Hand-over note, visit to a university's planetary robotics laboratory

They want a full-size working mock-up of a robotic lunar sample-return lander for their indoor soil bed. Researchers will rehearse the whole sampling sequence with it, and visitors will watch. It needs legs, tanks, engines, an ascent stage, a return capsule, a sampling arm and cameras. Nothing flies or fires, so tanks and engines only have to look right.

- **Quantity and price:** one a year. They have about €250,000 for it, delivered.
- **Fixed by their flight study:** feet on a 3.1 m circle, capsule axis 1.6 m above the footing.
- **Mass:** 300 kg at most, for the bed's hoist.
- **Footing:** heights differ by up to 30 mm between feet.
- **Headroom:** lamps hang 3.8 m up. The arm must not reach them in any position.
- **Digging:** take soil up to 2.75 m in front of the lander's axis, at footing level, with 100 N at the cutting edge.
- **Lifting:** 6 kg at the tool, at any reach.
- **Sample:** keep rock fragments of 4 to 8 mm. Dust under 2.5 mm and stones over 12 mm must go.
- **Delivery:** fragments go into a closed container, the container into the capsule, and the capsule shuts, all without hands. Afterwards a person pulls the container out with less than 150 N.
- **Cameras:** a steerable stereo pair, at least 2.4 m up and 450 mm apart.
- **Supply:** 24 V through one cable from a floor rack that gives 20 A. The lander may draw 310 W.
- **Surroundings:** fine abrasive dust, 15 to 30 °C.
- **Safety:** people step into the bed. Emergency stop to ISO 13850. The loaded arm may stand for hours and must stay put when power fails. It must be possible to free a trapped person.

How it is made, and by whom, is open.

## Design

**What the brief loads**

The heaviest lasting case for the arm is 6 kg held out level. The second is 100 N at the blade, in any direction. Both try to tip a lander of about 260 kg. Everything else only carries itself, so tanks, engines and capsule can be thin shells.

**Three feet, and whether it tips**

Four legs on the 3.1 m circle would put the tipping line 1,096 mm from the axis, three only 775 mm. But a fourth foot lifts on uneven footing. With three, about 225 kg of standing mass gives 225 × 9.81 × 0.775 = 1,710 N m if its centre is on the axis, and still 1,270 if it lies 200 mm forward. The stretched arm tips with about 545 N m, and 100 N of digging at 3.14 m adds up to 237, so three are enough. M16 levelling feet give 51 mm of travel. The main struts are rigid 45 × 3 tubes. Sprung legs would let the base move under digging.

**Where the shoulder stands**

Lower body and deck end about half a metre from the axis. A shoulder there needs 2.31 m of links to set a plumb scoop down at 2.75 m, with the arm dead straight. Keeping a useful bend in the elbow takes about 2.8 m, which upright would stand some 4 m high, in the lamps.

So the shoulder goes on a shelf 1,130 mm in front of the axis, its pitch axis 943 mm up. Now 1,720 mm would just reach. I take 1,060 + 1,020 mm, which leaves the elbow at 111° there. Upright, the tool's far corner reaches 3.31 m.

The shelf is a 30 mm milled plate, pocketed underneath. Unpropped, its two bolt rows 45 mm apart would take about 617 / 0.045 = 14 kN a row from the arm alone. Two 30 × 2 struts run from it to the floor ring.

**Four arm axes, not five**

A wrist roll would make the delivery simpler to plan. Its bought parts alone weigh 1.1 kg, which adds 22 N m at the shoulder, and its case would use up the rest of the margin. I leave it out and set the capsule's holder in the plane in which the tool moves when the arm points straight ahead. The joints' side steps put it 18 mm right of the capsule's axis.

**Torque, joint by joint**

With estimated masses of 8.8, 7.4 and 5.8 kg for upper arm, forearm and tool:

- Shoulder pitch: 6 × 9.81 × 2.28 = 134 N m for the load, 280 for the arm, so about 415 against 450 rated and 600 peak. The drive can make 0.085 × 28 × 4 × 100 × 0.54 = 514 N m.
- Shoulder yaw: 100 N sideways at 2.32 m, 232 N m against 280.
- Elbow: about 165 N m lifting and 175 digging, against 200.
- Wrist: load and digging together about 40 N m against 140.
- Camera tilt needs about 3 N m of 5; pan works only against friction and inertia. The lid needs about 13 of 20. The container's chuck rubs under its spring with about 410 × 0.2 × 0.054 = 4 N m of 21; felts and ramps add to that, to be tested.

Each arm joint has a 32 mm brushless gear motor, a 20:80 spur pair and a 100:1 strain-wave set. The spur pair moves the motor 40 mm off the axis, which frees the centre for the cable. The input wheel is the same in all four joints. A 4.5 N m brake on the input shaft holds 450 N m at the joint. That is close to 415, so the pitch motor has a brake of its own, and no current is needed to hold.

The yaw bearings carry the whole overturning moment, up to about 520 N m when the arm digs with 6 kg aboard. Two tapered roller bearings back to back have load centres 35 mm apart: 520 / 0.035 = 14.9 kN a row against a static rating of 70 kN. They are stock items.

The links are 70 × 2 tubes of 6061-T6. At the pin holes 415 N m gives 66 MPa, with a notch factor of 3 about 200, against a yield of 240.

**Sorting stones by tilting and shaking**

Separate sieves with their own drives would add mass at full reach. The scoop is itself a chute, sawn from 110 × 100 box section. With its mouth tipped slightly up and shaken, soil passes a grid of 10 mm holes into a pocket floored with 3 mm slots, where dust falls out. With the mouth tipped down, oversize slides off the blade. Upright, the stones pass a weir to an end wall, and at 45° they pour through a port into the container.

A 55 g eccentric weight, 8 mm off centre at 6,000 rpm, shakes with about 173 N. Four rubber mounts of 35 N/mm let the tool swing at about 28 Hz, so roughly a tenth reaches force sensor and wrist. Digging with 100 N would turn the tool enough to move the two snubbers 2.3 mm. They close at 1.5 mm and spare the rubber.

**Handing over the container**

One chuck does three jobs. At 0° it opens the port, at 180° it shuts the container, at 210° it lets go. Five unevenly spaced studs come free at that one angle only. In the capsule three ball plungers catch a groove with 35° flanks, so a hand can pull the container out again. The capsule's lid turns on a self-locking worm drive, with a hexagon for winding it open by hand.

**Making one of each**

For one lander a year, casting patterns and moulds would eat the price. The plan is:

- Cones, domes, tanks, capsule and nozzles: spun 5052 sheet, 1.5 to 3 mm, as round shapes that need only a simple mandrel.
- Deck, stiffeners and joint covers: laser-cut 5052.
- Truss, legs, mast and booms: sawn 6061 tube, mitred or with bonded ends.
- Joint cases and lifting eye: milled 6061. Noses: turned 6061. Output shafts: turned 7075-T6.
- Gears: hobbed 42CrMo4, teeth hardened. Ring nuts: stainless steel, because seals run on them.

Pan, tilt, lid and chuck drives, brakes, encoders, cameras and force sensor are bought.

**Dust, cables and the stop**

A cable outside the arm would snag and collect dust. A chain of plugged 5 mm leads runs inside the tubes and through a 7 mm bore in each joint; short leads on the tool lie outside. A flat-cable clock spring takes up the turning. Lip seals run on the ring nuts, and sponge cord lies under each joint's cover.

Two force-guided relays in series cut the motor rail and, by separate poles, the brake rail. A motor driven by a sinking arm therefore can't feed its own brake. To free someone, a hold-to-run key on the rack feeds brakes and driver boards, but no motor, and the arm sinks slowly. In a power cut the supply could open no brake, so the key draws on a 24 V battery of 7 Ah in the rack. A joint selector beside the key, on the same battery, tells the boards which brake to open, as all else in the rack may be dead. The boards and one joint's brakes take about 1 + 0.4 = 1.4 A, so it lasts for hours.

Sinking would press harder on someone under the arm. A milled eye on the elbow's upper side therefore takes a hoist's shackle. The arm sinks against up to 415 N m of drag, so raising it as fast takes up to 415 + 415 = 830 N m, or 830 / 0.96 = 865 N at the eye with the upper arm level. There a hoist has to cover only about 1 m round the shoulder, against 2.3 m at the tool.

**Assembly and service**

The body is welded and painted, then fitted with its electrics. Next come the shelf with the yaw joint, legs, tanks, ascent stage, capsule and mast. The arm is joined from the shelf outwards, and each cover closes after its lead is plugged in. The front thrusters' two outriggers come off with two screws each, to let the yaw joint out downwards.

**Check against the brief**

- Foot circle 3.1 m: met. Capsule axis 1.6 m: met, at 1,593 mm, and the feet can raise it.
- Mass: 260 kg estimated; to be weighed.
- Footing: met, 51 mm of travel for 30.
- Headroom: met, 3.31 m, or 3.35 with the feet fully raised.
- Digging distance: met, 3.14 m with the scoop plumb.
- 6 kg at full reach: not shown. 415 of 450 N m rests on estimated masses, so the arm must be weighed, and lightened if need be, before release.
- 100 N digging: not shown either. At 2.75 m with an empty scoop the shoulder needs about 520 − 6 × 9.81 × 1.57 = 428 N m of 450, on the same masses. With 6 kg aboard the shoulder can need about 520 N m there and the elbow about 205, over their ratings and under their peaks, so for seconds only.
- Fragment sizes: 10 mm holes pass 8 and stop 12, 3 mm slots pass 2.5 and stop 4; sorting to be tested.
- Delivery without hands: to be tested. Pull-out: estimated 70 to 125 N, to be tested.
- Cameras: met, lenses 2.69 m up at their lowest, 510 mm apart.
- Supply: arm 8.4 A, mast and capsule 2.1, brakes 1.4 and about 1 for logic make 13 A. The rack's 20 A: met. One cable: met, by a single tether socket. The limit of 310 W: not shown. 12.9 × 24 = 310 leaves nothing spare, so pan, tilt and lid drives must be locked out while the arm works; then to be measured.
- Dust and temperature: to be tested. The pitch driver's chip is the hot spot, estimated at 122 °C of its 125 in 45 °C air under lasting rated torque. It needs a heat path to the case, which isn't in the model yet.
- Stop and holding: to be tested to ISO 13850. The safety relay, reset and release key with its battery and joint selector belong in the rack.
- Release: not met yet. By itself the arm only sinks, so someone under it needs it lifted while the key is held. The elbow's eye and the key's battery serve that, but the hand-worked hoist is missing, in the model too. What carries it has still to be worked out: it must reach the eye in the arm's whole swing, under lamps at 3.8 m, and pull 865 N with the upper arm level and more with it steep. With it upright an upward pull raises nothing, so there the hoist must draw the eye back toward the lander. The lander is not handed over without it, and nobody steps into the bed until a dummy has been freed from under the loaded arm with the supply off.
- Price: not costed; parts, work and delivery have still to be priced against the €250,000. Spun, sawn and laser-cut pieces, the shared input wheel and stock bearings serve it.

One more limit: with the arm lowered, the front right tank stops its swing at an estimated 64° to the right. The yaw drive's range still allows 90°, so the controller must be given limits that keep the arm off the tank and, when raised, off the mast.

design.py (build123d, millimetres) builds the pieces and their assembly, and ends with product, the parts list, where each made piece names the folder of its shop programs. Its other words: bodies: what moves as one, the first standing still; joins: how the copies of a body hold; joints: a tree, each at 0 in the pose drawn; couples: gears, screws, belts and cables; followers: pushed along until they touch; springs: their two ends; cables: drawn only; order: each copy with the way it comes from, and how far; show: about six seconds of the product at work; yearly: how many are made in a year; spec: the ratings, loads, sizes and flows of such a product; drives: what moves each axis; tools: tool points with their payload. Part 1 of 5:

FILE: design.py
"""Full-size robotic lunar sample-return lander for a soil test bed: three legs, sampling arm with sieving scoop, stereo mast and return capsule."""
import math
from types import SimpleNamespace as Sizes

from build123d import *


PITCH = {3: 0.5, 4: 0.7, 5: 0.8, 6: 1.0, 8: 1.25, 10: 1.5, 12: 1.75}  # metric coarse threads
CLEAR = {3: 3.4, 4: 4.5, 5: 5.5, 6: 6.6, 8: 9.0, 10: 11.0, 12: 12.2, 16: 17.0}  # clearance holes
BOND, SLIP, PILOT, PRESS = 0.3, 0.03, 0.02, 0.01  # on diameter: epoxy gap at a raw tube, gap for retaining compound, play of a pilot, interference of a bearing
FIT_UP, SCRIBED = 0.3, 0.1  # play left for a welded, rolled or spun size; gap of an edge that is scribed and filed to its mate at welding
SEAL_PRESS = 0.3  # press allowance of a rubber-covered shaft seal, ISO 6194-1
EDGE_BREAK = 0.3  # on cut edges that a hand meets
BUSH_D, WIDE_BUSH_D = 10, 16  # holes for cable bushes

# ---- Body
LEGS, TANKS, CLUSTERS = (-150, -30, 90), (180, -60, 60), (-90, 30, 150)  # azimuths
SKIN, CORNER_R = 3, 8
FLOOR_Z, FLOOR_T, FLOOR_R, FLOOR_IN, FLOOR_HUB, FLOOR_SPOKE = 372, 12, 630, 545, 190, 70  # hub and spokes
CONE_Z, CONE_R, BAND_Z, BAND_R, DECK_Z = FLOOR_Z + FLOOR_T, 622, 762, 526, 808
DECK_T, DECK_R, DECK_IN = 10, 516, 420
WAIST_R, NECK_Z, NECK_R, BARREL_R, BARREL_TOP = 478, 1080, 310, 298, 1365
TOP_T, TOP_R, TOP_IN, BASE_T = 10, 306, 160, 8
TOP_BOLTS = [(x * 240, y * 110) for x in (1, -1) for y in (1, -1)] + [(265, 0), (-265, 0)]
STIFFENER_T, STIFFENER_W, MAST_GUSSET_T = 4, 62, 6
NODE_R, NODE_Y, NODE_END, NODE_W = 672, 38, 698, 130  # brace bolts in the floor ring's ears
SHELF_T, SHELF_BACK, SHELF_FRONT, SHELF_LEFT, SHELF_RIGHT, SHELF_WIDE, SHELF_KNEE = 30, -535, -1215, -140, 170, 250, -930
SHELF_BOLTS = [(x, y) for x in (-110, 140) for y in (-560, -605)]
SHELF_POCKETS, SHELF_POCKET = [(-55, -790), (85, -790)], (120, 290, 20)
BACKING_T, BACKING_BOLTS = 36, [(x, y) for x in (-60, 0, 60) for y in (-9, 9)]
STOP_TAB, STOP_AT = (44, 62, 5), (-76, -100)  # the stop button's tab, on the left leg's gusset
STOP_GLAND, ARM_GLAND, MAST_GLAND = (-164, 728), (-80, 728), (-20, 880)  # azimuth and height
BOX_Y, BOX_W, BOX_D, BOX_H, BOX_WALL, BOX_RIM, BOX_FLANGE_T = 640, 200, 150, 80, 3, 12, 6  # the power box, on the deck's rear ear
GASKET_FREE, GASKET_T, BOX_PORT_Z, SOCKET_X, CONE_PORT_Z, BRANCH_PITCH = 2, 1.7, 55, 44, 850, 28
BRANCHES = {name: BRANCH_PITCH * (k - 2.5) for k, name in enumerate(("arm", "mast", "lid drive", "latch", "lid switch", "stop"))}  # each cable's x, from plug to cone
STOP_D, SOCKET_D, GLAND_D, SPLIT_GLAND_D = 22, 24, 12, 25  # IEC 60947 22 mm panel hole; shell size 16; M12 and M25 glands

# ---- Truss
SEATED = 0.05  # filed off a tube's flat end to seat it on the round cone
TRUSS_D, TRUSS_WALL, FRONT_SPREAD, REAR_SPREAD = 28, 2, 24, 20  # the outriggers' roots, in degrees to each side
OUTRIGGER_Y, OUTRIGGER_ROOT, OUTRIGGER_RISE = 82, 656, 16  # half their spacing at the block; the front pair's height on the cone, and above the block's underside
APEX_R, APEX_Z, GUSSET_T, GUSSET_BACK, GUSSET_W, GUSSET_TIP = 945, 788, 36, 105, 120, 50
STRUT_D, STRUT_WALL, END_REACH, END_T, END_R, END_SPIGOT = 30, 2, 28, 10, 13, 35  # pinned struts and mast tubes
LUG_T, LUG_W, LUG_H, LUG_R, CLEVIS_T = 12, 40, 26, 14, 10
SHELF_STRUT_FOOT, SHELF_STRUT_HEAD = (657, -37), (114, -980)  # radius and azimuth; x and y
WING_STRUT_AZIMUTH, WING_STRUT_Z, WING_STRUT_R = -10, 1030, 945

# ---- Legs
FOOT_R, PAD_Z, LEVELLER_D, LEVELLER_H = 1550, 63, 80, 300
PAD_R, PAD_FLAT, PAD_RISE, HUB_W, HUB_T = 172, 115, 20, 140, 10
POST_W, POST_WALL, POST_TOP, POST_CAP = 120, 4, 244, 8
BRACE_PLATE_Z, BRACE_PLATE_T, BRACE_X, BRACE_Y = 178, 12, -100, 42
KNEE_X, KNEE_Z, KNEE_PITCH, CHEEK_T, CHEEK_R = -79, 232, 28, 8, 18  # two bolts hold the foot rigid on the main strut; the lower, from the foot's axis
LEG_D, LEG_WALL, TANG_T, TANG_R, TANG_REACH, TANG_SPIGOT = 45, 3, 20, 17, 32, 40
SLEEVE_D, SLEEVE_WALL, SLEEVE_FROM, SLEEVE_TO, SLEEVE_RIM = 70, 3, 203, 481, 10
SOCKET_DEPTH, SLEEVE_PLUG = 28, 35
BRACE_D, BRACE_WALL, ROD_END_W, ROD_END_L, PLUG_FROM, PLUG_CONE, PLUG_SPIGOT = 48, 2, 22, 54, 34, 36, 30

# ---- Tanks and thrusters
TANK = Sizes(r=230, half=282, at=858, z=897, post=578)
SPHERE = Sizes(r=130, half=127, at=676, z=990, post=512)
SPHERE_AZIMUTH, TANK_T, RING_T, RING_W, TAB_W, TAB_BOLT, TANK_POST = 150, 2, 10, 16, 80, 17, (40, 60)
CLUSTER_R, CLUSTER_Z, BLOCK_L, BLOCK_W, BLOCK_H, BLOCK_WALL, BLOCK_CAP = 1520, 612, 206, 150, 75, 5, 4
THRUSTER_Y, VALVE_D, VALVE_L, THROAT_R, NOZZLE_R, NOZZLE_L, FEED_D, FEED_L = 77, 48, 87, 20, 55, 165, 20, 76
VALVE_BOX = (110, 40, 126)
JET_R, JET_ARM, JET_L = 1795, (40, 12), 180

# ---- Ascent stage
STAGE_Z, STAGE_R, STAGE_FRONT, STAGE_BACK, STAGE_PLATE = 1593, 200, -440, 500, 10
FRAME_Y, FRAME_T, FRAME_FOOT, FRAME_TIP, FRAME_RING = 200, 8, 225, 1000, 236
WING_Z, WING_IN, WING_KNEE, WING_TIP, WING_HALF, WING_TIP_HALF, WING_LIP = 1760, 215, 935, 1100, 450, 280, 20
DOME_AT, DOME_R, DOME_H = (560, -250), 155, 96
TRAY_T, TRAY_R, TRAY_NUT = 3, 3, 20  # folded boxes: sheet, inner radius, clinch nuts behind the face
WHITE_PANEL = Sizes(w=286, h=440, d=40, x=-520, y=-441, nut=85, slots=())
WHITE_BOX = Sizes(w=272, h=292, d=140, x=520, y=-441, nut=85, slots=())
GOLD_BOX = Sizes(w=172, h=132, d=100, x=762, y=-441, nut=50, slots=())
JET_BOX = Sizes(w=190, h=112, d=66, x=995, y=-280, nut=60, slots=((48, 14, 70), (62, -26, 42)))
HANGER_AT, HANGER_PAIR, HANGER_D, HANGER_L, DOUBLER = (818, -40), [(-43, -10), (43, 10)], 52, 320, (160, 90, 6)
SIDE_JETS, SIDE_JET_D, SIDE_JET_L, PEG_D, PEG_L = (246, 284), 18, 42, 8, 10  # on the outer hanging thrusters
BOOM_Y, BOOM_Z, BOOM_D, BOOM_WALL, BOOM_ROOT, BOOM_LEFT, BOOM_RIGHT = -360, 1597, 35, 2, 775, 1380, 1520
CLAMP_X, CLAMP_W, CLAMP_H, CLAMP_BOLT = 815, 80, 50, 26
ANTENNA_W, ANTENNA_Z, ANTENNA_H, HELIX_D, HELIX_H, ANTENNA_WALL = 150, 1556, 172, 132, 196, 5
HORN_D, HORN_L, SENSOR_X, SENSOR_T = 76, 36, 1455, 40

# ---- Capsule
CAPSULE_R, RIM_Y, SHIELD_DEPTH, SHIELD_NOSE, SHIELD_T = 332, -685, 205, 330, 1.5
SHELL_R, SHELL_FLOOR, SHELL_T, BULKHEAD_Y, BULKHEAD_T = 250, 185, 3, -670, 6
SHELL_TOP_BOLTS = [(-60, 150), (60, 150)]
LID_RING_IN, SEAL_R, SEAL_FREE, LATCH_R, SWITCH_X = 190, 240, 8.5, 212, 60
HINGE_Y, HINGE_R, HINGE_X, HINGE_SQUARE, HINGE_T, HINGE_FOOT = -615, 296, 46, 12, 8, 110
HINGE_FLATS = HINGE_SQUARE - 0.1  # the shaft, ground to slide into the gearbox's square bore once it is plated
WORM_CENTRES, WORM_HALF, WORM_TOP, WORM_W, WORM_BOLTS, WORM_HUB, WORM_MOTOR = 30, 40, 50, 56, 65, 25, (36, 100)  # worm gearbox of size 30 with four M6
HOLDER_D, HOLDER_DEPTH, HOLDER_FLOOR, HOLDER_BOLTS, HOLDER_FLANGE, HOLDER_DROP = 162, 86, 9, 178, 5, 30
PLUNGER_L, BALL_D, BALL_STROKE, PLUNGER_Z, PLUNGER_GAP, PLUNGERS = 16, 4.5, 1.5, -24, 0.3, (90, 210, 330)  # M8 ball plungers

# ---- Mast
MAST_X, MAST_Y, MAST_Z, MAST_RING_D, MAST_RING_H = 786, -1100, 2585, 160, 40
MAST_HEADS = [(58, 10), (-40, 42), (-58, -14)]  # where the tubes are welded under the ring
MAST_FEET = [(APEX_R - 12, -30), (595, -20), (503, -57)]  # radius and azimuth
MAST_COLLAR_D, MAST_COLLAR_L, MAST_COLLAR_DROP = 36, 14, 120
PAN, TILT = -15, 20
PAN_D, PAN_L, PAN_BOLTS, PAN_OUT, TILT_D, TILT_L, TILT_H, TILT_BOLTS, TILT_OUT, TILT_CAP = 64, 185, 76, 32, 50, 84, 64, 43, 22, (40, 32, 6)
YOKE_X, YOKE_T, YOKE_W, BAR_RISE, BAR_L, BAR_W, BAR_T, BAR_BOLTS = 22, 10, 60, 55, 600, 50, 20, (-20, 15)
STEREO, EYE_W, EYE_H, EYE_L, EYE_BORE, EYE_WALL, LENS_D, THIRD_EYE = 510, 88, 84, 66, 64, 6, 36, -140
EYE_SCREWS, EYE_COVER_SCREWS, EYE_FOOT = [(17, 17), (-17, -17)], [(31, 29), (-31, -29)], 16

# ---- Arm
YAW_X, YAW_Y, TURRET_Z = 150, -1130, 851
YAW, RAISE, HANG = 12, 78, 17.5
UPPER_ARM, FOREARM, LINK_D, LINK_WALL = 1060, 1020, 70, 2
FITTING_L, FITTING_FLANGE, FITTING_CORNER, FITTING_T, FITTING_BOLTS, FITTING_SPIGOT, FITTING_BORE, FITTING_PILOT = 62, 96, 124, 8, 78, 40, 62, 66
FITTING_DOWEL, FITTING_PIN_D, LINK_PIN_D, LINK_PIN_AT = 42, 5, 6, 20  # what clocks a link; the flange shuts in the diamond pin's larger shank
LIFT_T, LIFT_LUG, LIFT_HOLE = 7, 12, (62, 20, 13)  # the elbow's lifting eye: thickness of foot and lug; the shackle's hole, from the link's axis and the flange, and its diameter
PAD, PAD_WALL, PAD_POCKET, PAD_PILOT, COVER_T, TURRET_T, TURRET_POCKET = 72, 16, 21, 6, 2, 20, (62, 8.5)  # PAD: a case's flat, from its axis
JOINT_COVER_T, CORD_D, CORD_INSET, CORD_CORNER, CORD_GROOVE = 4, 2, 2.5, 6, (3, 1.5)  # a cover squeezes its sponge cord by a quarter, and lifts under 0.1 between its screws
BUS_D, BUS_PLUG, BUS_NOSE, BUS_SOCKET, HARNESS_D = 5, (6.4, 14), (5, 4), (8, 16), 22  # the slim plug passes a guard tube, a Micro-Fit plug the hole in a case's flat
COUPLING_AT, CLIP_T, CLIP_W, CLIP_SCREW = 31, 0.8, 9, (9.5, 8)  # where plug and socket meet, from the joint's axis; their clip
PAD_THREAD, CLIP_THREAD = 11.6, 5.3  # blind threads in a flat and in a drum's web; they stay shut behind the drill's point
EAR_T, EAR_OUT, EAR_EDGE, EAR_Z = 14, 18, 10, 32
CAN_D, CAN_L, CAN_AT = 76, 180, (16, 22)
MODULE, WHEEL_TEETH, PINION_TEETH, BACKLASH = 0.8, 80, 20, 0.08
MOTOR_OFFSET, MOTOR_D, MOTOR_PILOT, MOTOR_EAR = MODULE * (WHEEL_TEETH + PINION_TEETH) / 2, 32, 19, 20
MOTOR_L = {"Yaw motor": 80, "Pitch motor": 150, "Elbow motor": 100, "Arm motor": 80}  # with a gearhead of 36
MOTOR_CAP_D, MOTOR_CAP_SEAT, MOTOR_CAP_ROOM = 42, 38, 1.5
MOTOR_SHAFT, KEY_W, KEY_L, KEYWAY_TO = 6, 2, 12, 4  # parallel key DIN 6885 2 x 2
PINION_HUB, PINION_JOURNAL, PINION_BEARING, PINION_ROOM = 13.5, 12, 21, 22  # 6801 bearings
PROUD, PLATE_T, CHAMBER_D, CHAMBER_L, WALL_T, ROOM_L = 3, 10, 67, 12, 8, 62
INPUT_D, INPUT_BORE, INPUT_FLAT, INPUT_BEARING, INPUT_SEAT = 15, 11, 6.7, 24, 5  # 6802 bearings
BRAKE_D, BRAKE_L, BRAKE_BOLTS, SPACER_L = 44, 22, 38, 9
ENCODER_D, ENCODER_T, ENCODER_HUB, ENCODER_NUT = 45, 4, (13, -6, 7), (11, 4)  # hub: diameter and both ends; nut: across flats and height
CLOCK_SPRING_GAP, CLOCK_SPRING_T = 10, 12
GUARD_D, GUARD_WALL, GUARD_L, GUARD_SEAT, GUARD_THREAD = 10, 1.5, 148, (9, 18), (0.5, 7)  # the encoder's seat: diameter and length; its thread: pitch and length
GUARD_LEADS = 0.4, 1  # chamfers at the bore's ends
SPIGOT_D, NOSE_SEAT = 16, 12
NUT_THREAD_L, NUT_RELIEF, LIP_SEAL_W = 8.5, 3, 6
TAPER_CUP_W, TAPER_CUP_BORE, TAPER_ANGLE, TAPER_EDGE = 14, 74.2, 12.5, 1  # tapered roller bearing 32912, ISO 355 2BC: its cup, the raceway's small end and slope, the back faces' chamfer
CUP_PRESS = 0.03  # N7: the arm's load travels round the cups, so they stay tight in warm aluminium
DIAMOND_PINS = {(6, 6): "Diamond pin", (8, 8): "Large diamond pin", (6, FITTING_PIN_D): "Stepped diamond pin"}  # by shank and head; two shank diameters long
DIAMOND_PRESS = 0.02  # interference of a diamond pin's shank, H7/r6
DIAMOND_LAND, DIAMOND_FLANK, DIAMOND_NECK = 0.3, 30, 0.8  # a land's width in diameters, the flanks' angle to the long diagonal, the length of the neck under the head
BOARD_R, BOARD_TOP, BOARD_BOTTOM, BOARD_EYE, BOARD_T = 44, 26, -39, 14, 1.6
LEAD_NOTCH, PEG = (33, -8, 12), 3.86  # the notch's floor, middle and width; pegs of a 10-way Micro-Fit plug
DRIVER_PLUGS = {"bus in": (25.2, 20.9), "bus out": (0, -31), "motor": (-30.4, 2), "brake": (30, 7), "encoder": (27, -23)}
POWER_BOARD, POWER_HOLES, STANDOFF, EARTH_AT = (160, 110), (150, 100), 12, (88, 39)
POWER_PLUGS = {"supply": (-50, 18), "signals": (30, 14), "network": (58, 18), **{name: (x, -38) for name, x in BRANCHES.items()}}


def core(name, r, spline, width, bolts, m, teeth, cup, boss, cup_face, cup_bolts, cup_m, nose, neck, bore, outside, wide, thread, out_bolts, out_holes, out_m,
         output=None, flange=4, shoulder=(10, 2), press=PRESS, nut_h=10, labyrinth=2, land=None):
    """A joint core from its strain-wave set and output bearings, with the levels that follow from them.
    output names a nose, shaft, nut and bearings of its own; shoulder is the length and height of the step between the outer rings, press their interference; the seal runs on the diameter land."""
    c = Sizes(**locals())
    c.output = output or name
    c.plate = -width - PLATE_T
    c.chamber = c.plate - CHAMBER_L
    c.wall = c.chamber - WALL_T
    c.back = c.wall - ROOM_L
    c.middle = (c.back - PROUD) / 2
    c.first = cup + flange
    c.second = c.first + wide + shoulder[0]
    c.nut = c.second + wide
    c.end = c.nut + nut_h + 1
    c.threaded = c.end - NUT_THREAD_L
    c.land = land or (bore + outside) // 2 - 1
    c.encoder = c.wall - BRAKE_L - SPACER_L
    c.guard = c.encoder + ENCODER_HUB[2] - GUARD_SEAT[1]
    c.ear = r + EAR_OUT
    return c


# Strain-wave sets of size 40 (shoulder pitch), 32 (yaw, elbow) and 25 (wrist); angular-contact bearings 71816 (shoulder pitch), 71813 (elbow) and 71809 (wrist).
SIZE_32 = (64, 110, 14, 100, 5, 82, 30, 26, 52, 40, 8, 115, 115)
HEAVY = core("Heavy", 73, 135, 17, 120, 6, 102, 36, 32, 64, 50, 10, 140, 140, 80, 100, 10, 76, 60, 12, 8)
LARGE = core("Large", *SIZE_32, 65, 85, 10, 62, 46, 10, 8)
MEDIUM = core("Medium", 52, 85, 10, 75, 4, 63, 27, 20, 40, 30, 6, 90, 66, 45, 58, 7, 42, 30, 8, 6, shoulder=(8, 2))
# The yaw output carries the whole arm's overturning moment, on two tapered roller bearings 32912 back to back
YAW_CORE = core("Large", *SIZE_32, 60, LARGE.outside, 17, 60, LARGE.out_bolts, LARGE.out_holes, LARGE.out_m, output="Yaw", flange=3, shoulder=(6, 3), press=CUP_PRESS, nut_h=7, labyrinth=1, land=LARGE.land)
YAW_Z = TURRET_Z - YAW_CORE.end
# Each link's root: the core that it is bolted to, the case whose outline it has, and where the cable leaves it.
ROOT_DRUM = Sizes(core=HEAVY, shape=MEDIUM, cover="Joint cover", start=HEAVY.end, length=FITTING_FLANGE, web=12, middle=HEAVY.end + FITTING_FLANGE / 2, port=None)
ELBOW_DRUM = Sizes(core=LARGE, shape=LARGE, cover="Drum cover", start=-1, length=113, web=8, middle=64, port=90)

# ---- Tool: x along the wrist axis, -y the front, z from blade to head
SENSOR_D, SENSOR_L, SENSOR_BOLTS, SENSOR_RECESS, ACCESS_D = 80, 16, 62, 3.5, 10
MOUNT_PLATE, MOUNT_T, MOUNT_EAR, MOUNT_GAP = (90, 156), 8, 6, 3
MOUNT_D, MOUNT_H, MOUNT_STUD, MOUNT_THREAD, MOUNT_SPAN = 25, 15, 10, 7, (64, 120)  # the tool hangs on four bonded rubber mounts
MOUNT_SLEEVE, MOUNT_PLAY, MOUNT_BUSH, MOUNT_WASHER = 12, 1.5, 17, (24, 2)  # two snubbers end their travel
SCOOP_W, SCOOP_D, SCOOP_WALL, SCOOP_TIP, SCOOP_TOP, SCOOP_MITRE, SCOOP_CAP = 110, 100, 3, -228, 178, 32, 4
WINDOW_Z, WINDOW, WINDOW_SCREWS = -122, (78, 44), (88, 56)
BLADE_W, BLADE_FROM, BLADE_TO, BLADE_T, BLADE_SCREWS, BLADE_BEVEL = 120, -244, -168, 2, [(-34, -208), (0, -208), (34, -208)], 25
GRID_Z, GRID_TAB, GRID_HOLE, GRID_BAR, GRID_COUNT, GRID_RISE, GRID_SCREW = -155, 26, 10, 2.5, 6, 7, (-12, -172)
WEIR_L, WEIR_SLOPE, WEIR_T = 75, 55, 2
HATCH_D, HATCH_SCREWS, CANISTER_Z, COLLAR_D, COLLAR_L, COLLAR_SCREWS = 76, 85, 110, 136, 19, 86
CANISTER_D, CANISTER_WALL, CANISTER_TO, CANISTER_DOME = 128, 2.5, 125, 44
CATCH_W, CATCH_DEPTH, CATCH_FLANK = 5, 1, 35  # the canister's groove; its flanks let a hand pull it past the holder's plungers
PORT_R, PORT_CHORD, PORT_CORNER, END_WALL_T = 48, 16, 6, 3  # the half-moon way into the canister
FELT_D, FELT_FREE, FELT_T, SHUTTER_D, SHUTTER_T = 104, 2.5, 2, 106, 3
DRIVE_PIN, DRIVE_HOLE = (-34, 0), 8.5  # when the shutter is shut, this hole lies on the felt, clear of the port
CAP_Z, CAP_T, CAP_RIM, CAP_L, CAP_SCREW_Z, END_PLAY = 15, 8, 12, 22, 32, 0.2  # the canister's cap
# DIN 923 M5. All five studs come free at one angle only; at every other, those that hold stand all round the axis
STUD_CIRCLE, STUD_ANGLES, STUD_D, STUD_L, STUD_HEAD = 116, (30, 100, 155, 260, 300), 7, 10, (11, 2.7)
SHUT, UNLOCK = 180, 210  # turns of the chuck from the open port
CHUCK_D, NOTCH_D, NOTCH_RAMP, CHUCK_DROP = 102, 17, 1, 0.5  # without a canister the chuck drops onto its bush, and the ramps lift it again
SPINDLE_D, SPINDLE_BUSH, SPINDLE_FLANGE, SPINDLE_WASHER, CIRCLIP = 16, (18, 5), (24, 1), (24, 1.5), (15.2, 21, 1)  # circlip DIN 471 16
SPRING_D, SPRING_WIRE, SPRING_COILS, SPRING_FREE, SPRING_L = 24, 3.5, 12, 110, 82  # 410 N at 15 N/mm
TWIST_D, TWIST_L, TWIST_SCREWS, TWIST_PILOT, TWIST_SHAFT = 68, 78, 62, 25, 21
TWIST_SQUARE, SQUARE_PLAY, SQUARE_L, SQUARE_IN, CHUCK_FLOAT = 11, 0.08, 18, 11, 2  # square drive to ISO 5211
HEAD_X, HEAD_W, HEAD_H, SHAKER_Z, SHAKER_D, SHAKER_SCREWS, WEIGHT_THROW = 6, 80, 100, 236, 104, 48, 8
HUB_BOX, HUB_BOX_Z, HEAD_PORT = (40, 48, 12), 250, 30

# The arm has no roll, so the capsule's holder lies in the plane in which the tool moves when the arm points straight ahead
TOOL_OFFSET = ROOT_DRUM.middle - HEAVY.middle + LARGE.middle - ELBOW_DRUM.middle + MEDIUM.middle - MEDIUM.end - SENSOR_L - MOUNT_T - MOUNT_GAP - SCOOP_W / 2
HOLDER_AT = (YAW_X + TOOL_OFFSET, -HOLDER_DROP)
SHELL_LOW_BOLTS = [(HOLDER_AT[0] + x, HOLDER_AT[1] + y) for x, y in ((-60, 0), (60, 0), (0, -60))]  # reached through the holder's hole


# ---------------------------------------------------------------- features, used inside a BuildPart
UP, DOWN = (Align.CENTER, Align.CENTER, Align.MIN), (Align.CENTER, Align.CENTER, Align.MAX)
ORIGIN = [(0, 0)]


def polar(r, azimuth, z=0.0):
    return Vector(r * math.cos(math.radians(azimuth)), r * math.sin(math.radians(azimuth)), z)


def circle_of(d, count, start=0.0):
    return [tuple(polar(d / 2, start + 360 * k / count))[:2] for k in range(count)]


def corners(w, h):
    return [(x * w / 2, y * h / 2) for x in (1, -1) for y in (1, -1)]


def above(z):
    return Plane.XY.offset(z)


def below(z):
    """A face that looks down; x stays, y is reversed."""
    return Plane((0, 0, z), (1, 0, 0), (0, 0, -1))


def facing(way, at):
    """A face that looks along +-x or +-y; its points are (across, z) as seen from outside."""
    return Plane(Vector(way) * at, Vector(0, 0, 1).cross(Vector(way)), way)


def flipped(points):
    return [(x, -y) for x, y in points]


def raised(points, z):
    return [(x, y + z) for x, y in points]


def outline(*points, plane=Plane.XY):
    """A closed sketch; a third number chamfers that corner, or rounds it if it is negative."""
    with BuildSketch(plane) as sketch:
        Polygon(*[p[:2] for p in points], align=None)
        for p in points:
            if len(p) > 2:
                corner = sketch.vertices().sort_by_distance((*p[:2], 0))[0]
                chamfer(corner, p[2]) if p[2] > 0 else fillet(corner, -p[2])
    return sketch.sketch


def turned(*points):
    """Revolves a half section of (radius, z) about z, and keeps it for the lathe."""
    turned.section = outline(*points, plane=Plane.XZ)
    revolve(turned.section, Axis.Z)


def ring(inside, outside, z0, z1, edge=0.3):
    turned((inside / 2, z0, edge), (outside / 2, z0, edge), (outside / 2, z1, edge), (inside / 2, z1, edge))


def boss(d, z0, z1, at=ORIGIN, plane=Plane.XY):
    with Locations(plane.offset(z0)), Locations(*at):
        Cylinder(d / 2, z1 - z0, align=UP)


def drill(face, points, d, depth, point=False, lead=0.0):
    with Locations(face), Locations(*points):
        Cylinder(d / 2, depth, align=DOWN, mode=Mode.SUBTRACT)
        if point:
            with Locations((0, 0, -depth)):
                Cone(0, d / 2, 0.3 * d, align=DOWN, mode=Mode.SUBTRACT)
        if lead:
            Cone(d / 2, d / 2 + lead, lead, align=DOWN, mode=Mode.SUBTRACT)


def tap(face, points, m, depth):
    """A blind thread over its deeper core hole."""
    drill(face, points, round((m - PITCH[m]) * 20) / 20, depth + 2 * PITCH[m], point=True)
    drill(face, points, m, depth)


def cut_box(x0, x1, y0, y1, z0, z1):
    with Locations((x0, y0, z0)):
        Box(x1 - x0, y1 - y0, z1 - z0, align=Align.MIN, mode=Mode.SUBTRACT)


def break_edges(part, t):
    """Chamfers both edges of each cut face of a sheet or plate t thick."""
    cut = part.faces().filter_by(lambda face: face.area < 1.01 * t * sum(edge.length for edge in face.edges()) / 2)
    chamfer([edge for edge in cut.edges() if abs(edge.length - t) > 0.001], EDGE_BREAK)


def rounded_line(points):
    """The lines and arcs through (r, z) points, each inner point with its corner radius."""
    edges, here = [], Vector(points[0][:2])
    for a, b, c in zip(points, points[1:], points[2:]):
        corner = Vector(b[:2])
        u, v = (Vector(a[:2]) - corner).normalized(), (Vector(c[:2]) - corner).normalized()
        half = math.acos(u.dot(v)) / 2
        start, end = (corner + w * (b[2] / math.tan(half)) for w in (u, v))
        edges += [Edge.make_line(here, start), Edge.make_three_point_arc(start, corner + (u + v).normalized() * (b[2] / math.sin(half) - b[2]), end)]
        here = end
    return edges + [Edge.make_line(here, Vector(points[-1][:2]))]


def spun(t, mandrel):
    """A wall of thickness t over a mandrel line that starts on the clamped face, z = 0."""
    inner = rounded_line(mandrel)
    off = lambda e, k: e @ k + (e % k).cross(Vector(0, 0, 1)) * t
    outer = [Edge.make_line(off(e, 0), off(e, 1)) if e.geom_type == GeomType.LINE else Edge.make_three_point_arc(off(e, 0), off(e, 0.5), off(e, 1)) for e in inner]
    rims = [Edge.make_line(inner[0] @ 0, outer[0] @ 0), Edge.make_line(inner[-1] @ 1, outer[-1] @ 1)]
    revolve(Plane.XZ * Face(Wire(inner + outer + rims)), Axis.Z)


def tube(d, wall, length):
    with BuildPart() as part:
        with BuildSketch():
            Circle(d / 2)
            Circle(d / 2 - wall, mode=Mode.SUBTRACT)
        extrude(amount=length)
    return part.part


def box_section(w, h, wall):
    """A square-cornered aluminium box extrusion."""
    with BuildSketch() as sketch:
        Rectangle(w, h)
        Rectangle(w - 2 * wall, h - 2 * wall, mode=Mode.SUBTRACT)
    return sketch.sketch


def blank(w, h, t, corner=2, holes=(), d=0):
    """A flat rectangle, with holes of one size."""
    with BuildPart() as part:
        with BuildSketch():
            RectangleRounded(w, h, corner)
        extrude(amount=t)
        if holes:
            drill(above(t), holes, d, t)
    return part.part


def disc(d, t, holes=(), hole=0):
    with BuildPart() as part:
        boss(d, 0, t)
        if holes:
            drill(above(t), holes, hole, t)
    return part.part


def rolled(r, t, length):
    """A rolled shell about z, with its welded seam toward +y."""
    with BuildPart() as part:
        boss(2 * r, 0, length)
        drill(above(length), ORIGIN, 2 * (r - t), length)
    return part.part


def channel(w, h, t, r, plane):
    """The section of a sheet with both edges folded up, w wide and h high outside."""
    x = w / 2
    return outline((-x, h), (-x, 0, -r - t), (x, 0, -r - t), (x, h), (x - t, h), (x - t, t, -r), (t - x, t, -r), (t - x, h), plane=plane)


def spur(teeth):
    """An involute outline of 20 degrees with a tooth on +x."""
    pitch_r, pressure = MODULE * teeth / 2, math.radians(20)
    base, root, tip = pitch_r * math.cos(pressure), pitch_r - 1.25 * MODULE, pitch_r + MODULE
    involute = lambda r: math.tan(a := math.acos(min(base / r, 1))) - a
    half = lambda r: math.degrees((math.pi * MODULE / 2 - BACKLASH) / (2 * pitch_r) + involute(pitch_r) - involute(r))
    foot, edges = max(base, root), []
    for k in range(teeth):
        a, after = 360 * k / teeth, 360 * (k + 1) / teeth
        for side in (-1, 1):
            edges.append(Edge.make_three_point_arc(*(polar(r, a + side * half(r)) for r in (foot, (foot + tip) / 2, tip))))
            if foot > root:
                edges.append(Edge.make_line(polar(root, a + side * half(foot)), polar(foot, a + side * half(foot))))
        edges += [Edge.make_line(polar(tip, a - half(tip)), polar(tip, a + half(tip))), Edge.make_line(polar(root, a + half(foot)), polar(root, after - half(foot)))]
    return Face(Wire(edges))


def on_cone(azimuth, z):
    """A point on the outside of the body's cones, and the normal there."""
    (r0, z0), (r1, z1) = ((CONE_R, CONE_Z), (BAND_R, BAND_Z)) if z < DECK_Z else ((WAIST_R, DECK_Z + DECK_T), (NECK_R, NECK_Z))
    return polar(r0 + (r1 - r0) * (z - z0) / (z1 - z0), azimuth, z), polar(z1 - z0, azimuth, r0 - r1).normalized()


def inner_corner(a, b, c, t):
    """Where the inside faces of a wall of thickness t meet, whose outside runs a, b, c."""
    u, v = ((Vector(p) - Vector(q)).normalized() for p, q in ((b, a), (c, b)))
    n, m = (Vector(0, 0, 1).cross(w) for w in (u, v))
    return tuple(Vector(b) + (n + m) * (t / (1 + n.dot(m))))[:2]


def mandrel_of(t, *outside):
    """The mandrel line under an outside line whose first leg is the clamped face, z = -t."""
    p = [q[:2] for q in outside]
    last = Vector(p[-1]) + Vector(0, 0, 1).cross((Vector(p[-1]) - Vector(p[-2])).normalized()) * t
    return [(p[0][0], 0), *[(*inner_corner(*p[k - 1:k + 2], t), outside[k][2]) for k in range(1, len(p) - 1)], tuple(last)[:2]]


# ---------------------------------------------------------------- body
SPIN = {  # thickness and mandrel line of each spun piece
    "lower_cone": (SKIN, mandrel_of(SKIN, (DECK_IN, -SKIN), (BAND_R, -SKIN, SKIN * 2), (BAND_R, DECK_Z - BAND_Z - SKIN, 40), (CONE_R - 0.2, DECK_Z - CONE_Z - SKIN - 0.75))),
    "upper_cone": (SKIN, mandrel_of(SKIN, (BARREL_R - 30, -SKIN), (NECK_R, -SKIN, CORNER_R), (WAIST_R - 1.04, NECK_Z - DECK_Z - DECK_T - SKIN - 1.62))),
    "footpad": (SKIN, [(CLEAR[16] / 2, 0), (PAD_FLAT, 0, 60), (PAD_R - 1, PAD_RISE)]),
    "tank_half": (TANK_T, [(5, 0), (TANK.r - TANK_T, 0, TANK.r - 10), (TANK.r - TANK_T, TANK.half - TANK_T)]),
    "sphere_half": (TANK_T, [(5, 0), (SPHERE.r - TANK_T, 0, SPHERE.r - 10), (SPHERE.r - TANK_T, SPHERE.half - TANK_T)]),
    "nozzle": (TANK_T, [(CLEAR[8] / 2, 0), (THROAT_R - TANK_T, 0, 4), (NOZZLE_R - TANK_T, NOZZLE_L - TANK_T)]),
    "stage_dome": (SKIN, [(30, 0), (STAGE_R - SKIN, 0, 120), (STAGE_R - SKIN, 140)]),
    "stage_nozzle": (TANK_T, [(30, 0), (55, 0, 6), (140, 260)]),
    "wing_dome": (TANK_T, [(3, 0), (94, 0, 160), (DOME_R - 2, DOME_H - TANK_T)]),
    "back_shell": (SHELL_T, [(15, 0), (SHELL_FLOOR, 0, 12), (SHELL_R - SHELL_T, STAGE_FRONT - STAGE_PLATE - BULKHEAD_Y - SHELL_T)]),
    "heat_shield": (SHIELD_T, [(0, 0), (110, 0, SHIELD_NOSE), (CAPSULE_R - SHIELD_T, SHIELD_DEPTH - 48, 60), (CAPSULE_R - SHIELD_T, SHIELD_DEPTH)]),
}


def spinning(name, open_rim=False):
    with BuildPart() as part:
        spun(*SPIN[name])
        if open_rim:
            break_edges(part, SPIN[name][0])
    return part.part


def cone_frame(top):
    """A cone's clamped face is its top, so it stands turned over."""
    return Pos(0, 0, top - SKIN) * Rot(180, 0, 0)


def cone_hole(top, place, d):
    point, normal = on_cone(*place)
    drill(Plane(cone_frame(top).inverse() * Plane(point + normal, z_dir=normal).location), ORIGIN, d, SKIN + 3)


def make_lower_cone():
    with BuildPart() as part:
        spun(*SPIN["lower_cone"])
        for place in (STOP_GLAND, ARM_GLAND):
            cone_hole(DECK_Z, place, GLAND_D + 0.5)
    return part.part


CONE_PORTS = {name: (math.degrees(math.acos(x / on_cone(0, CONE_PORT_Z)[0].X)), CONE_PORT_Z) for name, x in BRANCHES.items()}  # in line with the power box's glands


def make_upper_cone():
    with BuildPart() as part:
        spun(*SPIN["upper_cone"])
        cone_hole(NECK_Z, MAST_GLAND, GLAND_D + 0.5)
        for place in CONE_PORTS.values():
            cone_hole(NECK_Z, place, BUSH_D)
    return part.part


def ear(azimuth, reach, width):
    """An ear with round corners on a plate's rim, inside a BuildSketch."""
    with Locations(Rot(0, 0, azimuth) * Pos(reach - 90, 0)):
        RectangleRounded(180, width, 14)


NODE_BOLTS = [tuple((Rot(0, 0, a) * Pos(NODE_R, y * NODE_Y)).position)[:2] for a in CLUSTERS for y in (1, -1)]


def make_floor_ring():
    with BuildPart() as part:
        with BuildSketch():
            Circle(FLOOR_R)
            for a in CLUSTERS:
                ear(a, NODE_END, NODE_W)
            for a in (SHELF_STRUT_FOOT[1], 180 - SHELF_STRUT_FOOT[1]):
                ear(a, SHELF_STRUT_FOOT[0] + 28, 70)
            with BuildSketch(mode=Mode.SUBTRACT) as windows:
                Circle(FLOOR_IN)
                Circle(FLOOR_HUB, mode=Mode.SUBTRACT)
                with PolarLocations(FLOOR_IN / 2, 3, CLUSTERS[0]):
                    Rectangle(FLOOR_IN + 20, FLOOR_SPOKE, mode=Mode.SUBTRACT)
                fillet(windows.vertices(), 30)
        extrude(amount=FLOOR_T)
        break_edges(part, FLOOR_T)
        drill(above(FLOOR_T), NODE_BOLTS, 12, FLOOR_T)
    return part.part


def make_stiffener():
    gap, high = SKIN + FIT_UP, DECK_Z - SKIN - CONE_Z - 0.3
    with BuildPart() as part:
        extrude(outline((CONE_R - STIFFENER_W, 0), (CONE_R - gap, 0), (BAND_R - gap, BAND_Z - CONE_Z), (BAND_R - gap, high, 10), (DECK_IN + 20, high), (BAND_R - STIFFENER_W + 10, high - 90, -40)), amount=STIFFENER_T)
    return part.part


def make_mast_gusset():
    """Props the deck's ear under the rear mast tube; x is the radius and y the height."""
    tip, wall, low = MAST_FEET[1][0] + 28, BAND_R + SCRIBED, BAND_Z - 90
    with BuildPart() as part:
        extrude(outline((wall, DECK_Z, 5), (wall, BAND_Z, 8), (on_cone(0, low)[0].X + SCRIBED, low), (tip, DECK_Z - 14), (tip, DECK_Z)), amount=MAST_GUSSET_T)
    return part.part


def make_middle_deck():
    with BuildPart() as part:
        with BuildSketch():
            Circle(DECK_R)
            for a in TANKS:
                ear(a, TANK.post + 30, TAB_W + 16)
            ear(SPHERE_AZIMUTH, SPHERE.post + 30, TAB_W + 16)
            ear(MAST_FEET[1][1], MAST_FEET[1][0] + 34, 72)
            with Locations(((SHELF_LEFT + SHELF_RIGHT) / 2, SHELF_BACK)):
                RectangleRounded(SHELF_RIGHT - SHELF_LEFT, 190, 14)
            with Locations(polar(560, MAST_FEET[1][1])):
                Rectangle(160, 72, rotation=MAST_FEET[1][1])
            with Locations((0, BOX_Y - 40)):  # floor of the power box
                RectangleRounded(BOX_W + 20, BOX_D + 100, 14)
            Circle(DECK_IN - 10, mode=Mode.SUBTRACT)
        extrude(amount=DECK_T)
        break_edges(part, DECK_T)
        drill(above(DECK_T), SHELF_BOLTS, CLEAR[8], DECK_T)
        drill(above(DECK_T), raised(corners(*POWER_HOLES), BOX_Y), 3, DECK_T)
        drill(above(DECK_T), raised([EARTH_AT], BOX_Y), 5, DECK_T)
    return part.part


def make_power_box():
    with BuildPart() as part:
        extrude(box_section(BOX_W, BOX_D, BOX_WALL), amount=BOX_H)
        drill(facing((0, -1, 0), BOX_D / 2), [(x, BOX_PORT_Z) for x in BRANCHES.values()], GLAND_D + 0.5, BOX_WALL)
        drill(facing((0, 1, 0), BOX_D / 2), [(-SOCKET_X, BOX_PORT_Z)], SOCKET_D + 0.5, BOX_WALL)
    return part.part


BOX_SCREWS = [(x * (BOX_W + BOX_RIM) / 2, y * (BOX_D + BOX_RIM) / 2) for x in (1, 0, -1) for y in (1, -1)]


def box_rim(t, hole, window=True):
    with BuildPart() as part:
        add(blank(BOX_W + 2 * BOX_RIM, BOX_D + 2 * BOX_RIM, t, 6, BOX_SCREWS, hole))
        if window:
            with BuildSketch():
                RectangleRounded(BOX_W - 2 * BOX_WALL, BOX_D - 2 * BOX_WALL, 2)
            extrude(amount=t, mode=Mode.SUBTRACT)
    return part.part


def make_box_flange():
    return box_rim(BOX_FLANGE_T, 4)


def make_box_gasket():
    return box_rim(GASKET_FREE, CLEAR[4])


def make_box_lid():
    return box_rim(SKIN, CLEAR[4], window=False)


def make_stop_tab():
    """Its origin is the button's axis; its edge at +y is welded to the gusset."""
    w, h, t = STOP_TAB
    root = -STOP_AT[1] - GUSSET_W / 2
    with BuildPart() as part:
        extrude(outline((-w / 2, root), (-w / 2, root - h, -16), (w / 2, root - h, -16), (w / 2, root)), amount=t)
        drill(above(t), ORIGIN, STOP_D + 0.5, t)
    return part.part


def make_barrel():
    return rolled(BARREL_R, SKIN, BARREL_TOP - NECK_Z)


def top_ring(t, hole):
    with BuildPart() as part:
        boss(2 * TOP_R, 0, t)
        drill(above(t), ORIGIN, 2 * TOP_IN, t)
        break_edges(part, t)
        drill(above(t), TOP_BOLTS, hole, t)
    return part.part


def make_top_ring():
    return top_ring(TOP_T, 8)


def make_stage_base():
    return top_ring(BASE_T, CLEAR[8])


BACKING_Y = YAW_Y + PAD + BACKING_T / 2


def make_shelf():
    with BuildPart() as part:
        extrude(outline((SHELF_LEFT, SHELF_BACK, -8), (SHELF_LEFT, SHELF_FRONT, -12), (SHELF_WIDE, SHELF_FRONT, -12), (SHELF_WIDE, SHELF_KNEE - 70, -30), (SHELF_RIGHT, SHELF_KNEE, -30), (SHELF_RIGHT, SHELF_BACK, -8)), amount=SHELF_T)
        with BuildSketch():
            with Locations(*SHELF_POCKETS):
                RectangleRounded(*SHELF_POCKET[:2], 14)
        extrude(amount=SHELF_POCKET[2], mode=Mode.SUBTRACT)
        under, *_, top = part.edges().group_by(Axis.Z)
        chamfer(under + top, EDGE_BREAK)
        drill(above(SHELF_T), [(YAW_X, YAW_Y)], LARGE.nose + 0.2, SHELF_T, lead=1)  # pilots the yaw core's nose
        drill(above(SHELF_T), SHELF_BOLTS, 8, SHELF_T)
        drill(above(SHELF_T), [(YAW_X + x, BACKING_Y + y) for x, y in BACKING_BOLTS], CLEAR[8], SHELF_T)
    return part.part


BACKING_TOP, HARNESS_Z = DECK_Z - SHELF_T - YAW_Z - LARGE.middle, -4


def make_backing_plate():
    half = LARGE.ear + EAR_EDGE
    with BuildPart() as part:
        extrude(outline((-half, BACKING_TOP), (-half, -50, -8), (half, -50, -8), (half, BACKING_TOP)), amount=BACKING_T)
        drill(above(BACKING_T), corners(2 * LARGE.ear, 2 * EAR_Z), 8, BACKING_T)
        drill(above(BACKING_T), [(0, HARNESS_Z)], SPLIT_GLAND_D, BACKING_T)
        tap(facing((0, 1, 0), BACKING_TOP), [(x, BACKING_T / 2 + y) for x, y in BACKING_BOLTS], 8, 18)
    return part.part


# ---------------------------------------------------------------- truss
def make_leg_gusset():
    """Its origin is the main strut's upper pin, with x outward."""
    tip, wide, slot = GUSSET_TIP / 2, GUSSET_W / 2, TANG_T / 2 + 0.15
    side = [(-GUSSET_BACK, wide, -4), (-50, wide, -8), (-24, tip, -10), (20, tip, -3), (20, slot), (-30, slot, -6.5)]
    with BuildPart() as part:
        extrude(outline(*side, *[(x, -y, *rest) for x, y, *rest in side[::-1]]), amount=GUSSET_T / 2, both=True)
        drill(facing((0, 1, 0), tip), ORIGIN, CLEAR[12], GUSSET_TIP)
    return part.part


def welded_struts():
    """Each welded tube between two faces, (point, normal) twice, drawn for a leg or cluster on +x."""
    inward, down, under, block = Vector(-1, 0, 0), Vector(0, 0, -1), APEX_Z - GUSSET_T / 2, CLUSTER_R - BLOCK_W / 2
    struts = {"Radial strut": (Vector(APEX_R - 62, 0, under), down, *on_cone(0, 425)),
              "Outrigger prop": (Vector(block, 0, CLUSTER_Z + 20), inward, *on_cone(0, 420))}
    for hand, s in (("left", 1), ("right", -1)):
        struts[f"Deck strut {hand}"] = (Vector(APEX_R - GUSSET_BACK, s * 30, APEX_Z), inward, polar(BAND_R, s * 22.5, APEX_Z - 4), polar(1, s * 22.5))
        struts[f"Side strut {hand}"] = (Vector(APEX_R - 76, s * 38, under), down, *on_cone(s * 25, 515))
        struts[f"Rear outrigger {hand}"] = (Vector(block, s * OUTRIGGER_Y, CLUSTER_Z + 56), inward, *on_cone(s * REAR_SPREAD, 726))
    return struts


TRUSS = welded_struts()


def truss_frame(name):
    p, n, q, _ = TRUSS[name]
    along = (q - p).normalized()
    return Plane(p, n - along * n.dot(along), along)


def saw_angles(frame, normal):
    """Mitre and bevel of a tube's end that meets a face."""
    return [round(-math.degrees(math.atan(normal.dot(axis) / normal.dot(frame.z_dir))), 1) for axis in (frame.x_dir, frame.y_dir)]


def truss_cuts(name):
    """A tube's length, and mitre and bevel at each end."""
    p, n, q, m = TRUSS[name]
    return round((q - p).length + SEATED / abs(m.dot(truss_frame(name).z_dir)), 2), saw_angles(truss_frame(name), n), saw_angles(truss_frame(name), m)


def mitred_tube(d, wall, length, *cuts):
    with BuildPart() as part:
        with BuildSketch(above(-d)):
            Circle(d / 2)
            Circle(d / 2 - wall, mode=Mode.SUBTRACT)
        extrude(amount=length + 2 * d)
        for z, (mitre, bevel), keep in zip((0, length), cuts, (Keep.TOP, Keep.BOTTOM)):
            split(bisect_by=Plane((0, 0, z), z_dir=(-math.tan(math.radians(mitre)), -math.tan(math.radians(bevel)), 1)), keep=keep)
    return part.part

def make_radial_strut():
    return mitred_tube(TRUSS_D, TRUSS_WALL, *truss_cuts("Radial strut"))


def make_outrigger_prop():
    return mitred_tube(TRUSS_D, TRUSS_WALL, *truss_cuts("Outrigger prop"))


def make_deck_strut_left():
    return mitred_tube(TRUSS_D, TRUSS_WALL, *truss_cuts("Deck strut left"))


def make_deck_strut_right():
    return mitred_tube(TRUSS_D, TRUSS_WALL, *truss_cuts("Deck strut right"))


def make_side_strut_left():
    return mitred_tube(TRUSS_D, TRUSS_WALL, *truss_cuts("Side strut left"))


def make_side_strut_right():
    return mitred_tube(TRUSS_D, TRUSS_WALL, *truss_cuts("Side strut right"))


def make_rear_outrigger_left():
    return mitred_tube(TRUSS_D, TRUSS_WALL, *truss_cuts("Rear outrigger left"))


def make_rear_outrigger_right():
    return mitred_tube(TRUSS_D, TRUSS_WALL, *truss_cuts("Rear outrigger right"))


def lug(t, hole):
    with BuildPart() as part:
        with BuildSketch():
            Polygon((-LUG_W / 2, -LUG_H), (LUG_W / 2, -LUG_H), (LUG_R - 0.5, 3), (0.5 - LUG_R, 3), align=None)
            Circle(LUG_R)
        extrude(amount=t)
        drill(above(t), ORIGIN, hole, t)
    return part.part


def make_lug():
    return lug(LUG_T, 8)


def make_clevis_lug():
    """A pair holds each end of a shelf strut, on the plain shank of a bolt."""
    return lug(CLEVIS_T, 8.1)


def tang(r, t, reach, d, wall, spigot, hole, pins=ORIGIN):
    """A bonded tube end with a flat tongue; the pin lies along x at the origin."""
    plug = d / 2 - wall - BOND / 2
    with BuildPart() as part:
        turned((0, -r), (r, -r, 1 - r), (r, reach - 4), (d / 2, reach - 4, 0.5), (d / 2, reach), (plug, reach), (plug, reach + spigot, 1), (0, reach + spigot))
        cut_box(t / 2, d, -d, d, -d, reach - 4)
        cut_box(-d, -t / 2, -d, d, -d, reach - 4)
        drill(facing((1, 0, 0), t / 2), pins, hole, t)
    return part.part


def make_strut_end():
    return tang(END_R, END_T, END_REACH, STRUT_D, STRUT_WALL, END_SPIGOT, 8.2)


def pinned_struts():
    """Each pinned strut: the foot and the normal of both lugs, and the side on which its lugs stand."""
    up, struts = Vector(0, 0, 1), {"Shelf strut": [], "Wing strut": [], "Front outrigger": []}
    for s in (1, -1):
        turn = lambda a: a if s > 0 else 180 - a
        struts["Shelf strut"].append((polar(SHELF_STRUT_FOOT[0], turn(SHELF_STRUT_FOOT[1]), CONE_Z), up, Vector(s * SHELF_STRUT_HEAD[0], SHELF_STRUT_HEAD[1], DECK_Z - SHELF_T), -up, -s))
        struts["Wing strut"].append((*on_cone(turn(WING_STRUT_AZIMUTH), WING_STRUT_Z), polar(WING_STRUT_R, turn(WING_STRUT_AZIMUTH), WING_Z - SKIN), -up, s))
        struts["Front outrigger"].append((*on_cone(turn(CLUSTERS[0] + FRONT_SPREAD), OUTRIGGER_ROOT), Vector(s * OUTRIGGER_Y, BLOCK_W / 2 - CLUSTER_R, CLUSTER_Z + OUTRIGGER_RISE), Vector(0, 1, 0), -s))
    return struts


PINNED = pinned_struts()


def pinned_length(name):
    p, n, q, m, _ = PINNED[name][0]
    return round((q + m * LUG_H - p - n * LUG_H).length - 2 * END_REACH, 2)


def make_shelf_strut():
    return tube(STRUT_D, STRUT_WALL, pinned_length("Shelf strut"))


def make_wing_strut():
    return tube(STRUT_D, STRUT_WALL, pinned_length("Wing strut"))


def make_front_outrigger():
    """It comes off with two screws, which frees the yaw core's cover and its way down."""
    return tube(STRUT_D, STRUT_WALL, pinned_length("Front outrigger"))


def mast_legs():
    """Each mast tube's plane at its foot pin, with x toward the lug, and its reach to the ring."""
    legs = {}
    for name, foot, z, head, side in zip(("Outer", "Rear", "Inner"), MAST_FEET, (APEX_Z + GUSSET_T / 2, DECK_Z + DECK_T, DECK_Z + DECK_T), MAST_HEADS, (-1, -1, 1)):
        pin = polar(*foot, z + LUG_H)
        run = Vector(MAST_X + head[0], MAST_Y + head[1], MAST_Z) - pin
        legs[f"{name} mast tube"] = Plane(pin, Vector(0, 0, side).cross(run), run), run.length
    return legs


MAST = mast_legs()


def mast_cuts(name):
    frame, reach = MAST[name]
    return round(reach - END_REACH, 2), [0, 0], saw_angles(frame, Vector(0, 0, 1))


MAST_PORTS = (160, round(mast_cuts("Rear mast tube")[0]) - 350)  # where the mast's cable enters and leaves


def make_outer_mast_tube():
    return mitred_tube(STRUT_D, STRUT_WALL, *mast_cuts("Outer mast tube"))


def make_inner_mast_tube():
    return mitred_tube(STRUT_D, STRUT_WALL, *mast_cuts("Inner mast tube"))


def make_rear_mast_tube():
    with BuildPart() as part:
        add(mitred_tube(STRUT_D, STRUT_WALL, *mast_cuts("Rear mast tube")))
        drill(facing((0, -1, 0), STRUT_D / 2), [(0, MAST_PORTS[0])], BUSH_D, 2 * STRUT_WALL)
        drill(facing((0, 1, 0), STRUT_D / 2), [(0, MAST_PORTS[1])], BUSH_D, 2 * STRUT_WALL)
    return part.part


# ---------------------------------------------------------------- legs
LEG_L = math.hypot(FOOT_R + KNEE_X - APEX_R, APEX_Z - KNEE_Z)
KNEE_BOLTS = [(0, 0), (KNEE_PITCH * (APEX_R - FOOT_R - KNEE_X) / LEG_L, KNEE_PITCH * (APEX_Z - KNEE_Z) / LEG_L)]
SLEEVE_BORE = SLEEVE_D - 2 * SLEEVE_WALL
POST_Z = PAD_Z + SKIN + HUB_T
BRACE_LOW = Vector(FOOT_R + BRACE_X, BRACE_Y, BRACE_PLATE_Z + BRACE_PLATE_T + ROD_END_W / 2)
BRACE_HIGH = (Rot(0, 0, 60) * Pos(NODE_R, -NODE_Y, FLOOR_Z - ROD_END_W / 2)).position
BRACE_L = (BRACE_HIGH - BRACE_LOW).length
BRACE_SLOPE = math.degrees(math.asin((BRACE_HIGH - BRACE_LOW).Z / BRACE_L))


def make_footpad():
    return spinning("footpad", open_rim=True)


def make_foot_hub():
    return blank(HUB_W, HUB_W, HUB_T, 20, ORIGIN, CLEAR[16])


def make_foot_post():
    with BuildPart() as part:
        extrude(box_section(POST_W, POST_W, POST_WALL), amount=POST_TOP - POST_Z)
    return part.part


def make_foot_cap():
    return blank(POST_W, POST_W, POST_CAP, 2, ORIGIN, CLEAR[16])


def make_brace_plate():
    with BuildPart() as part:
        extrude(outline((-POST_W / 2, POST_W / 2), (BRACE_X - 20, POST_W / 2, -18), (BRACE_X - 20, -POST_W / 2, -18), (-POST_W / 2, -POST_W / 2)), amount=BRACE_PLATE_T)
        drill(above(BRACE_PLATE_T), [(BRACE_X, BRACE_Y), (BRACE_X, -BRACE_Y)], 12, BRACE_PLATE_T)
    return part.part


def make_foot_cheek():
    foot, post = BRACE_PLATE_Z + BRACE_PLATE_T - KNEE_Z, -POST_W / 2 - KNEE_X
    back, top = KNEE_BOLTS[1][0] - CHEEK_R, KNEE_BOLTS[1][1] + CHEEK_R
    with BuildPart() as part:
        extrude(outline((back, foot), (post, foot), (post, POST_TOP + POST_CAP - KNEE_Z), (-8, top, -12), (back, top, -CHEEK_R)), amount=CHEEK_T)
        drill(above(CHEEK_T), KNEE_BOLTS, CLEAR[12], CHEEK_T)
    return part.part


def make_leg_tang():
    return tang(TANG_R, TANG_T, TANG_REACH, LEG_D, LEG_WALL, TANG_SPIGOT, CLEAR[12])


def make_foot_tang():
    return tang(TANG_R, TANG_T, TANG_REACH + KNEE_PITCH, LEG_D, LEG_WALL, TANG_SPIGOT, CLEAR[12], [(0, 0), (0, KNEE_PITCH)])


def make_lower_leg_tube():
    return tube(LEG_D, LEG_WALL, SLEEVE_FROM + SOCKET_DEPTH - TANG_REACH - KNEE_PITCH)


def make_upper_leg_tube():
    return tube(LEG_D, LEG_WALL, round(LEG_L - TANG_REACH - SLEEVE_TO + SOCKET_DEPTH, 2))


def make_leg_sleeve():
    """The mock-up's legs are rigid: the sleeve has a shock absorber's outside only."""
    return tube(SLEEVE_D, SLEEVE_WALL, SLEEVE_TO - SLEEVE_FROM - 2 * SLEEVE_RIM)


def make_sleeve_socket():
    plug, bore = (SLEEVE_BORE - BOND) / 2, (LEG_D + BOND) / 2
    with BuildPart() as part:
        turned((0, SOCKET_DEPTH), (bore, SOCKET_DEPTH), (bore, 0, 1), (SLEEVE_D / 2, 0, 2), (SLEEVE_D / 2, SLEEVE_RIM), (plug, SLEEVE_RIM), (plug, SLEEVE_RIM + SLEEVE_PLUG, 1), (0, SLEEVE_RIM + SLEEVE_PLUG))
    return part.part


def make_brace_tube():
    return tube(BRACE_D, BRACE_WALL, round(BRACE_L - 2 * (PLUG_FROM + PLUG_CONE), 2))


def make_brace_plug():
    plug, end = BRACE_D / 2 - BRACE_WALL - BOND / 2, PLUG_CONE + PLUG_SPIGOT
    with BuildPart() as part:
        turned((6, 0), (12, 0), (BRACE_D / 2, PLUG_CONE - 6), (BRACE_D / 2, PLUG_CONE), (plug, PLUG_CONE), (plug, end, 1), (12, end), (12, 28), (6, 28))
    return part.part


def make_rod_end():
    """Shank along z. Ball, at the brace's slope, and both spacers are drawn as one with it"""
    with BuildPart() as part:
        Cylinder(16, 12, rotation=(0, 90, 0))
        boss(12, 10, ROD_END_L)
        with Locations(Rot(0, 90 - BRACE_SLOPE, 0)):
            Cylinder(9, ROD_END_W)
            Cylinder(6.02, ROD_END_W + 2, mode=Mode.SUBTRACT)
    return part.part


def make_levelling_foot():
    with BuildPart() as part:
        turned((0, 0), (LEVELLER_D / 2, 0, 1), (LEVELLER_D / 2, 8), (14, 20), (8, 20), (8, LEVELLER_H, 1), (0, LEVELLER_H))
    return part.part


def make_tank_half():
    return spinning("tank_half")


def make_sphere_half():
    return spinning("sphere_half")


def tank_ring(tank):
    """The equator ring."""
    reach = tank.at - tank.post
    with BuildPart() as part:
        with BuildSketch():
            Circle(tank.r + 1)
            with Locations((-reach / 2 - 10, 0)):
                RectangleRounded(reach + 20, TAB_W, 8)
            Circle(tank.r - RING_W, mode=Mode.SUBTRACT)
        extrude(amount=RING_T)
        break_edges(part, RING_T)
        drill(above(RING_T), [(-reach, TAB_BOLT), (-reach, -TAB_BOLT)], CLEAR[8], RING_T)
    return part.part


def make_tank_ring():
    return tank_ring(TANK)


def make_sphere_ring():
    return tank_ring(SPHERE)


def tank_post(tank):
    high = tank.z - RING_T / 2 - DECK_Z - DECK_T
    with BuildPart() as part:
        Box(*TANK_POST, high, align=UP)
        tap(above(high), [(0, TAB_BOLT), (0, -TAB_BOLT)], 8, 17)
    return part.part


def make_tank_post():
    return tank_post(TANK)


def make_sphere_post():
    return tank_post(SPHERE)


def make_thruster_block():
    with BuildPart() as part:
        extrude(box_section(BLOCK_W, BLOCK_H, BLOCK_WALL), amount=BLOCK_L / 2, both=True)
        drill(facing((0, 1, 0), BLOCK_H / 2), [(0, THRUSTER_Y), (0, -THRUSTER_Y)], CLEAR[8], BLOCK_H)
    return part.part


def make_block_cap():
    return blank(BLOCK_W, BLOCK_H, BLOCK_CAP, 2, ORIGIN, 4)


def make_valve_box():
    with BuildPart() as part:
        extrude(box_section(*VALVE_BOX[:2], 3), amount=VALVE_BOX[2] / 2, both=True)
    return part.part


def make_thruster_valve():
    r, bore = VALVE_D / 2, CLEAR[8] / 2
    with BuildPart() as part:
        turned((bore, 0), (r, 0, 1), (r, 56), (r - 4, 56), (r - 4, 64), (13, 78), (13, VALVE_L, 0.5), (bore, VALVE_L))
    return part.part


def make_nozzle():
    return spinning("nozzle")
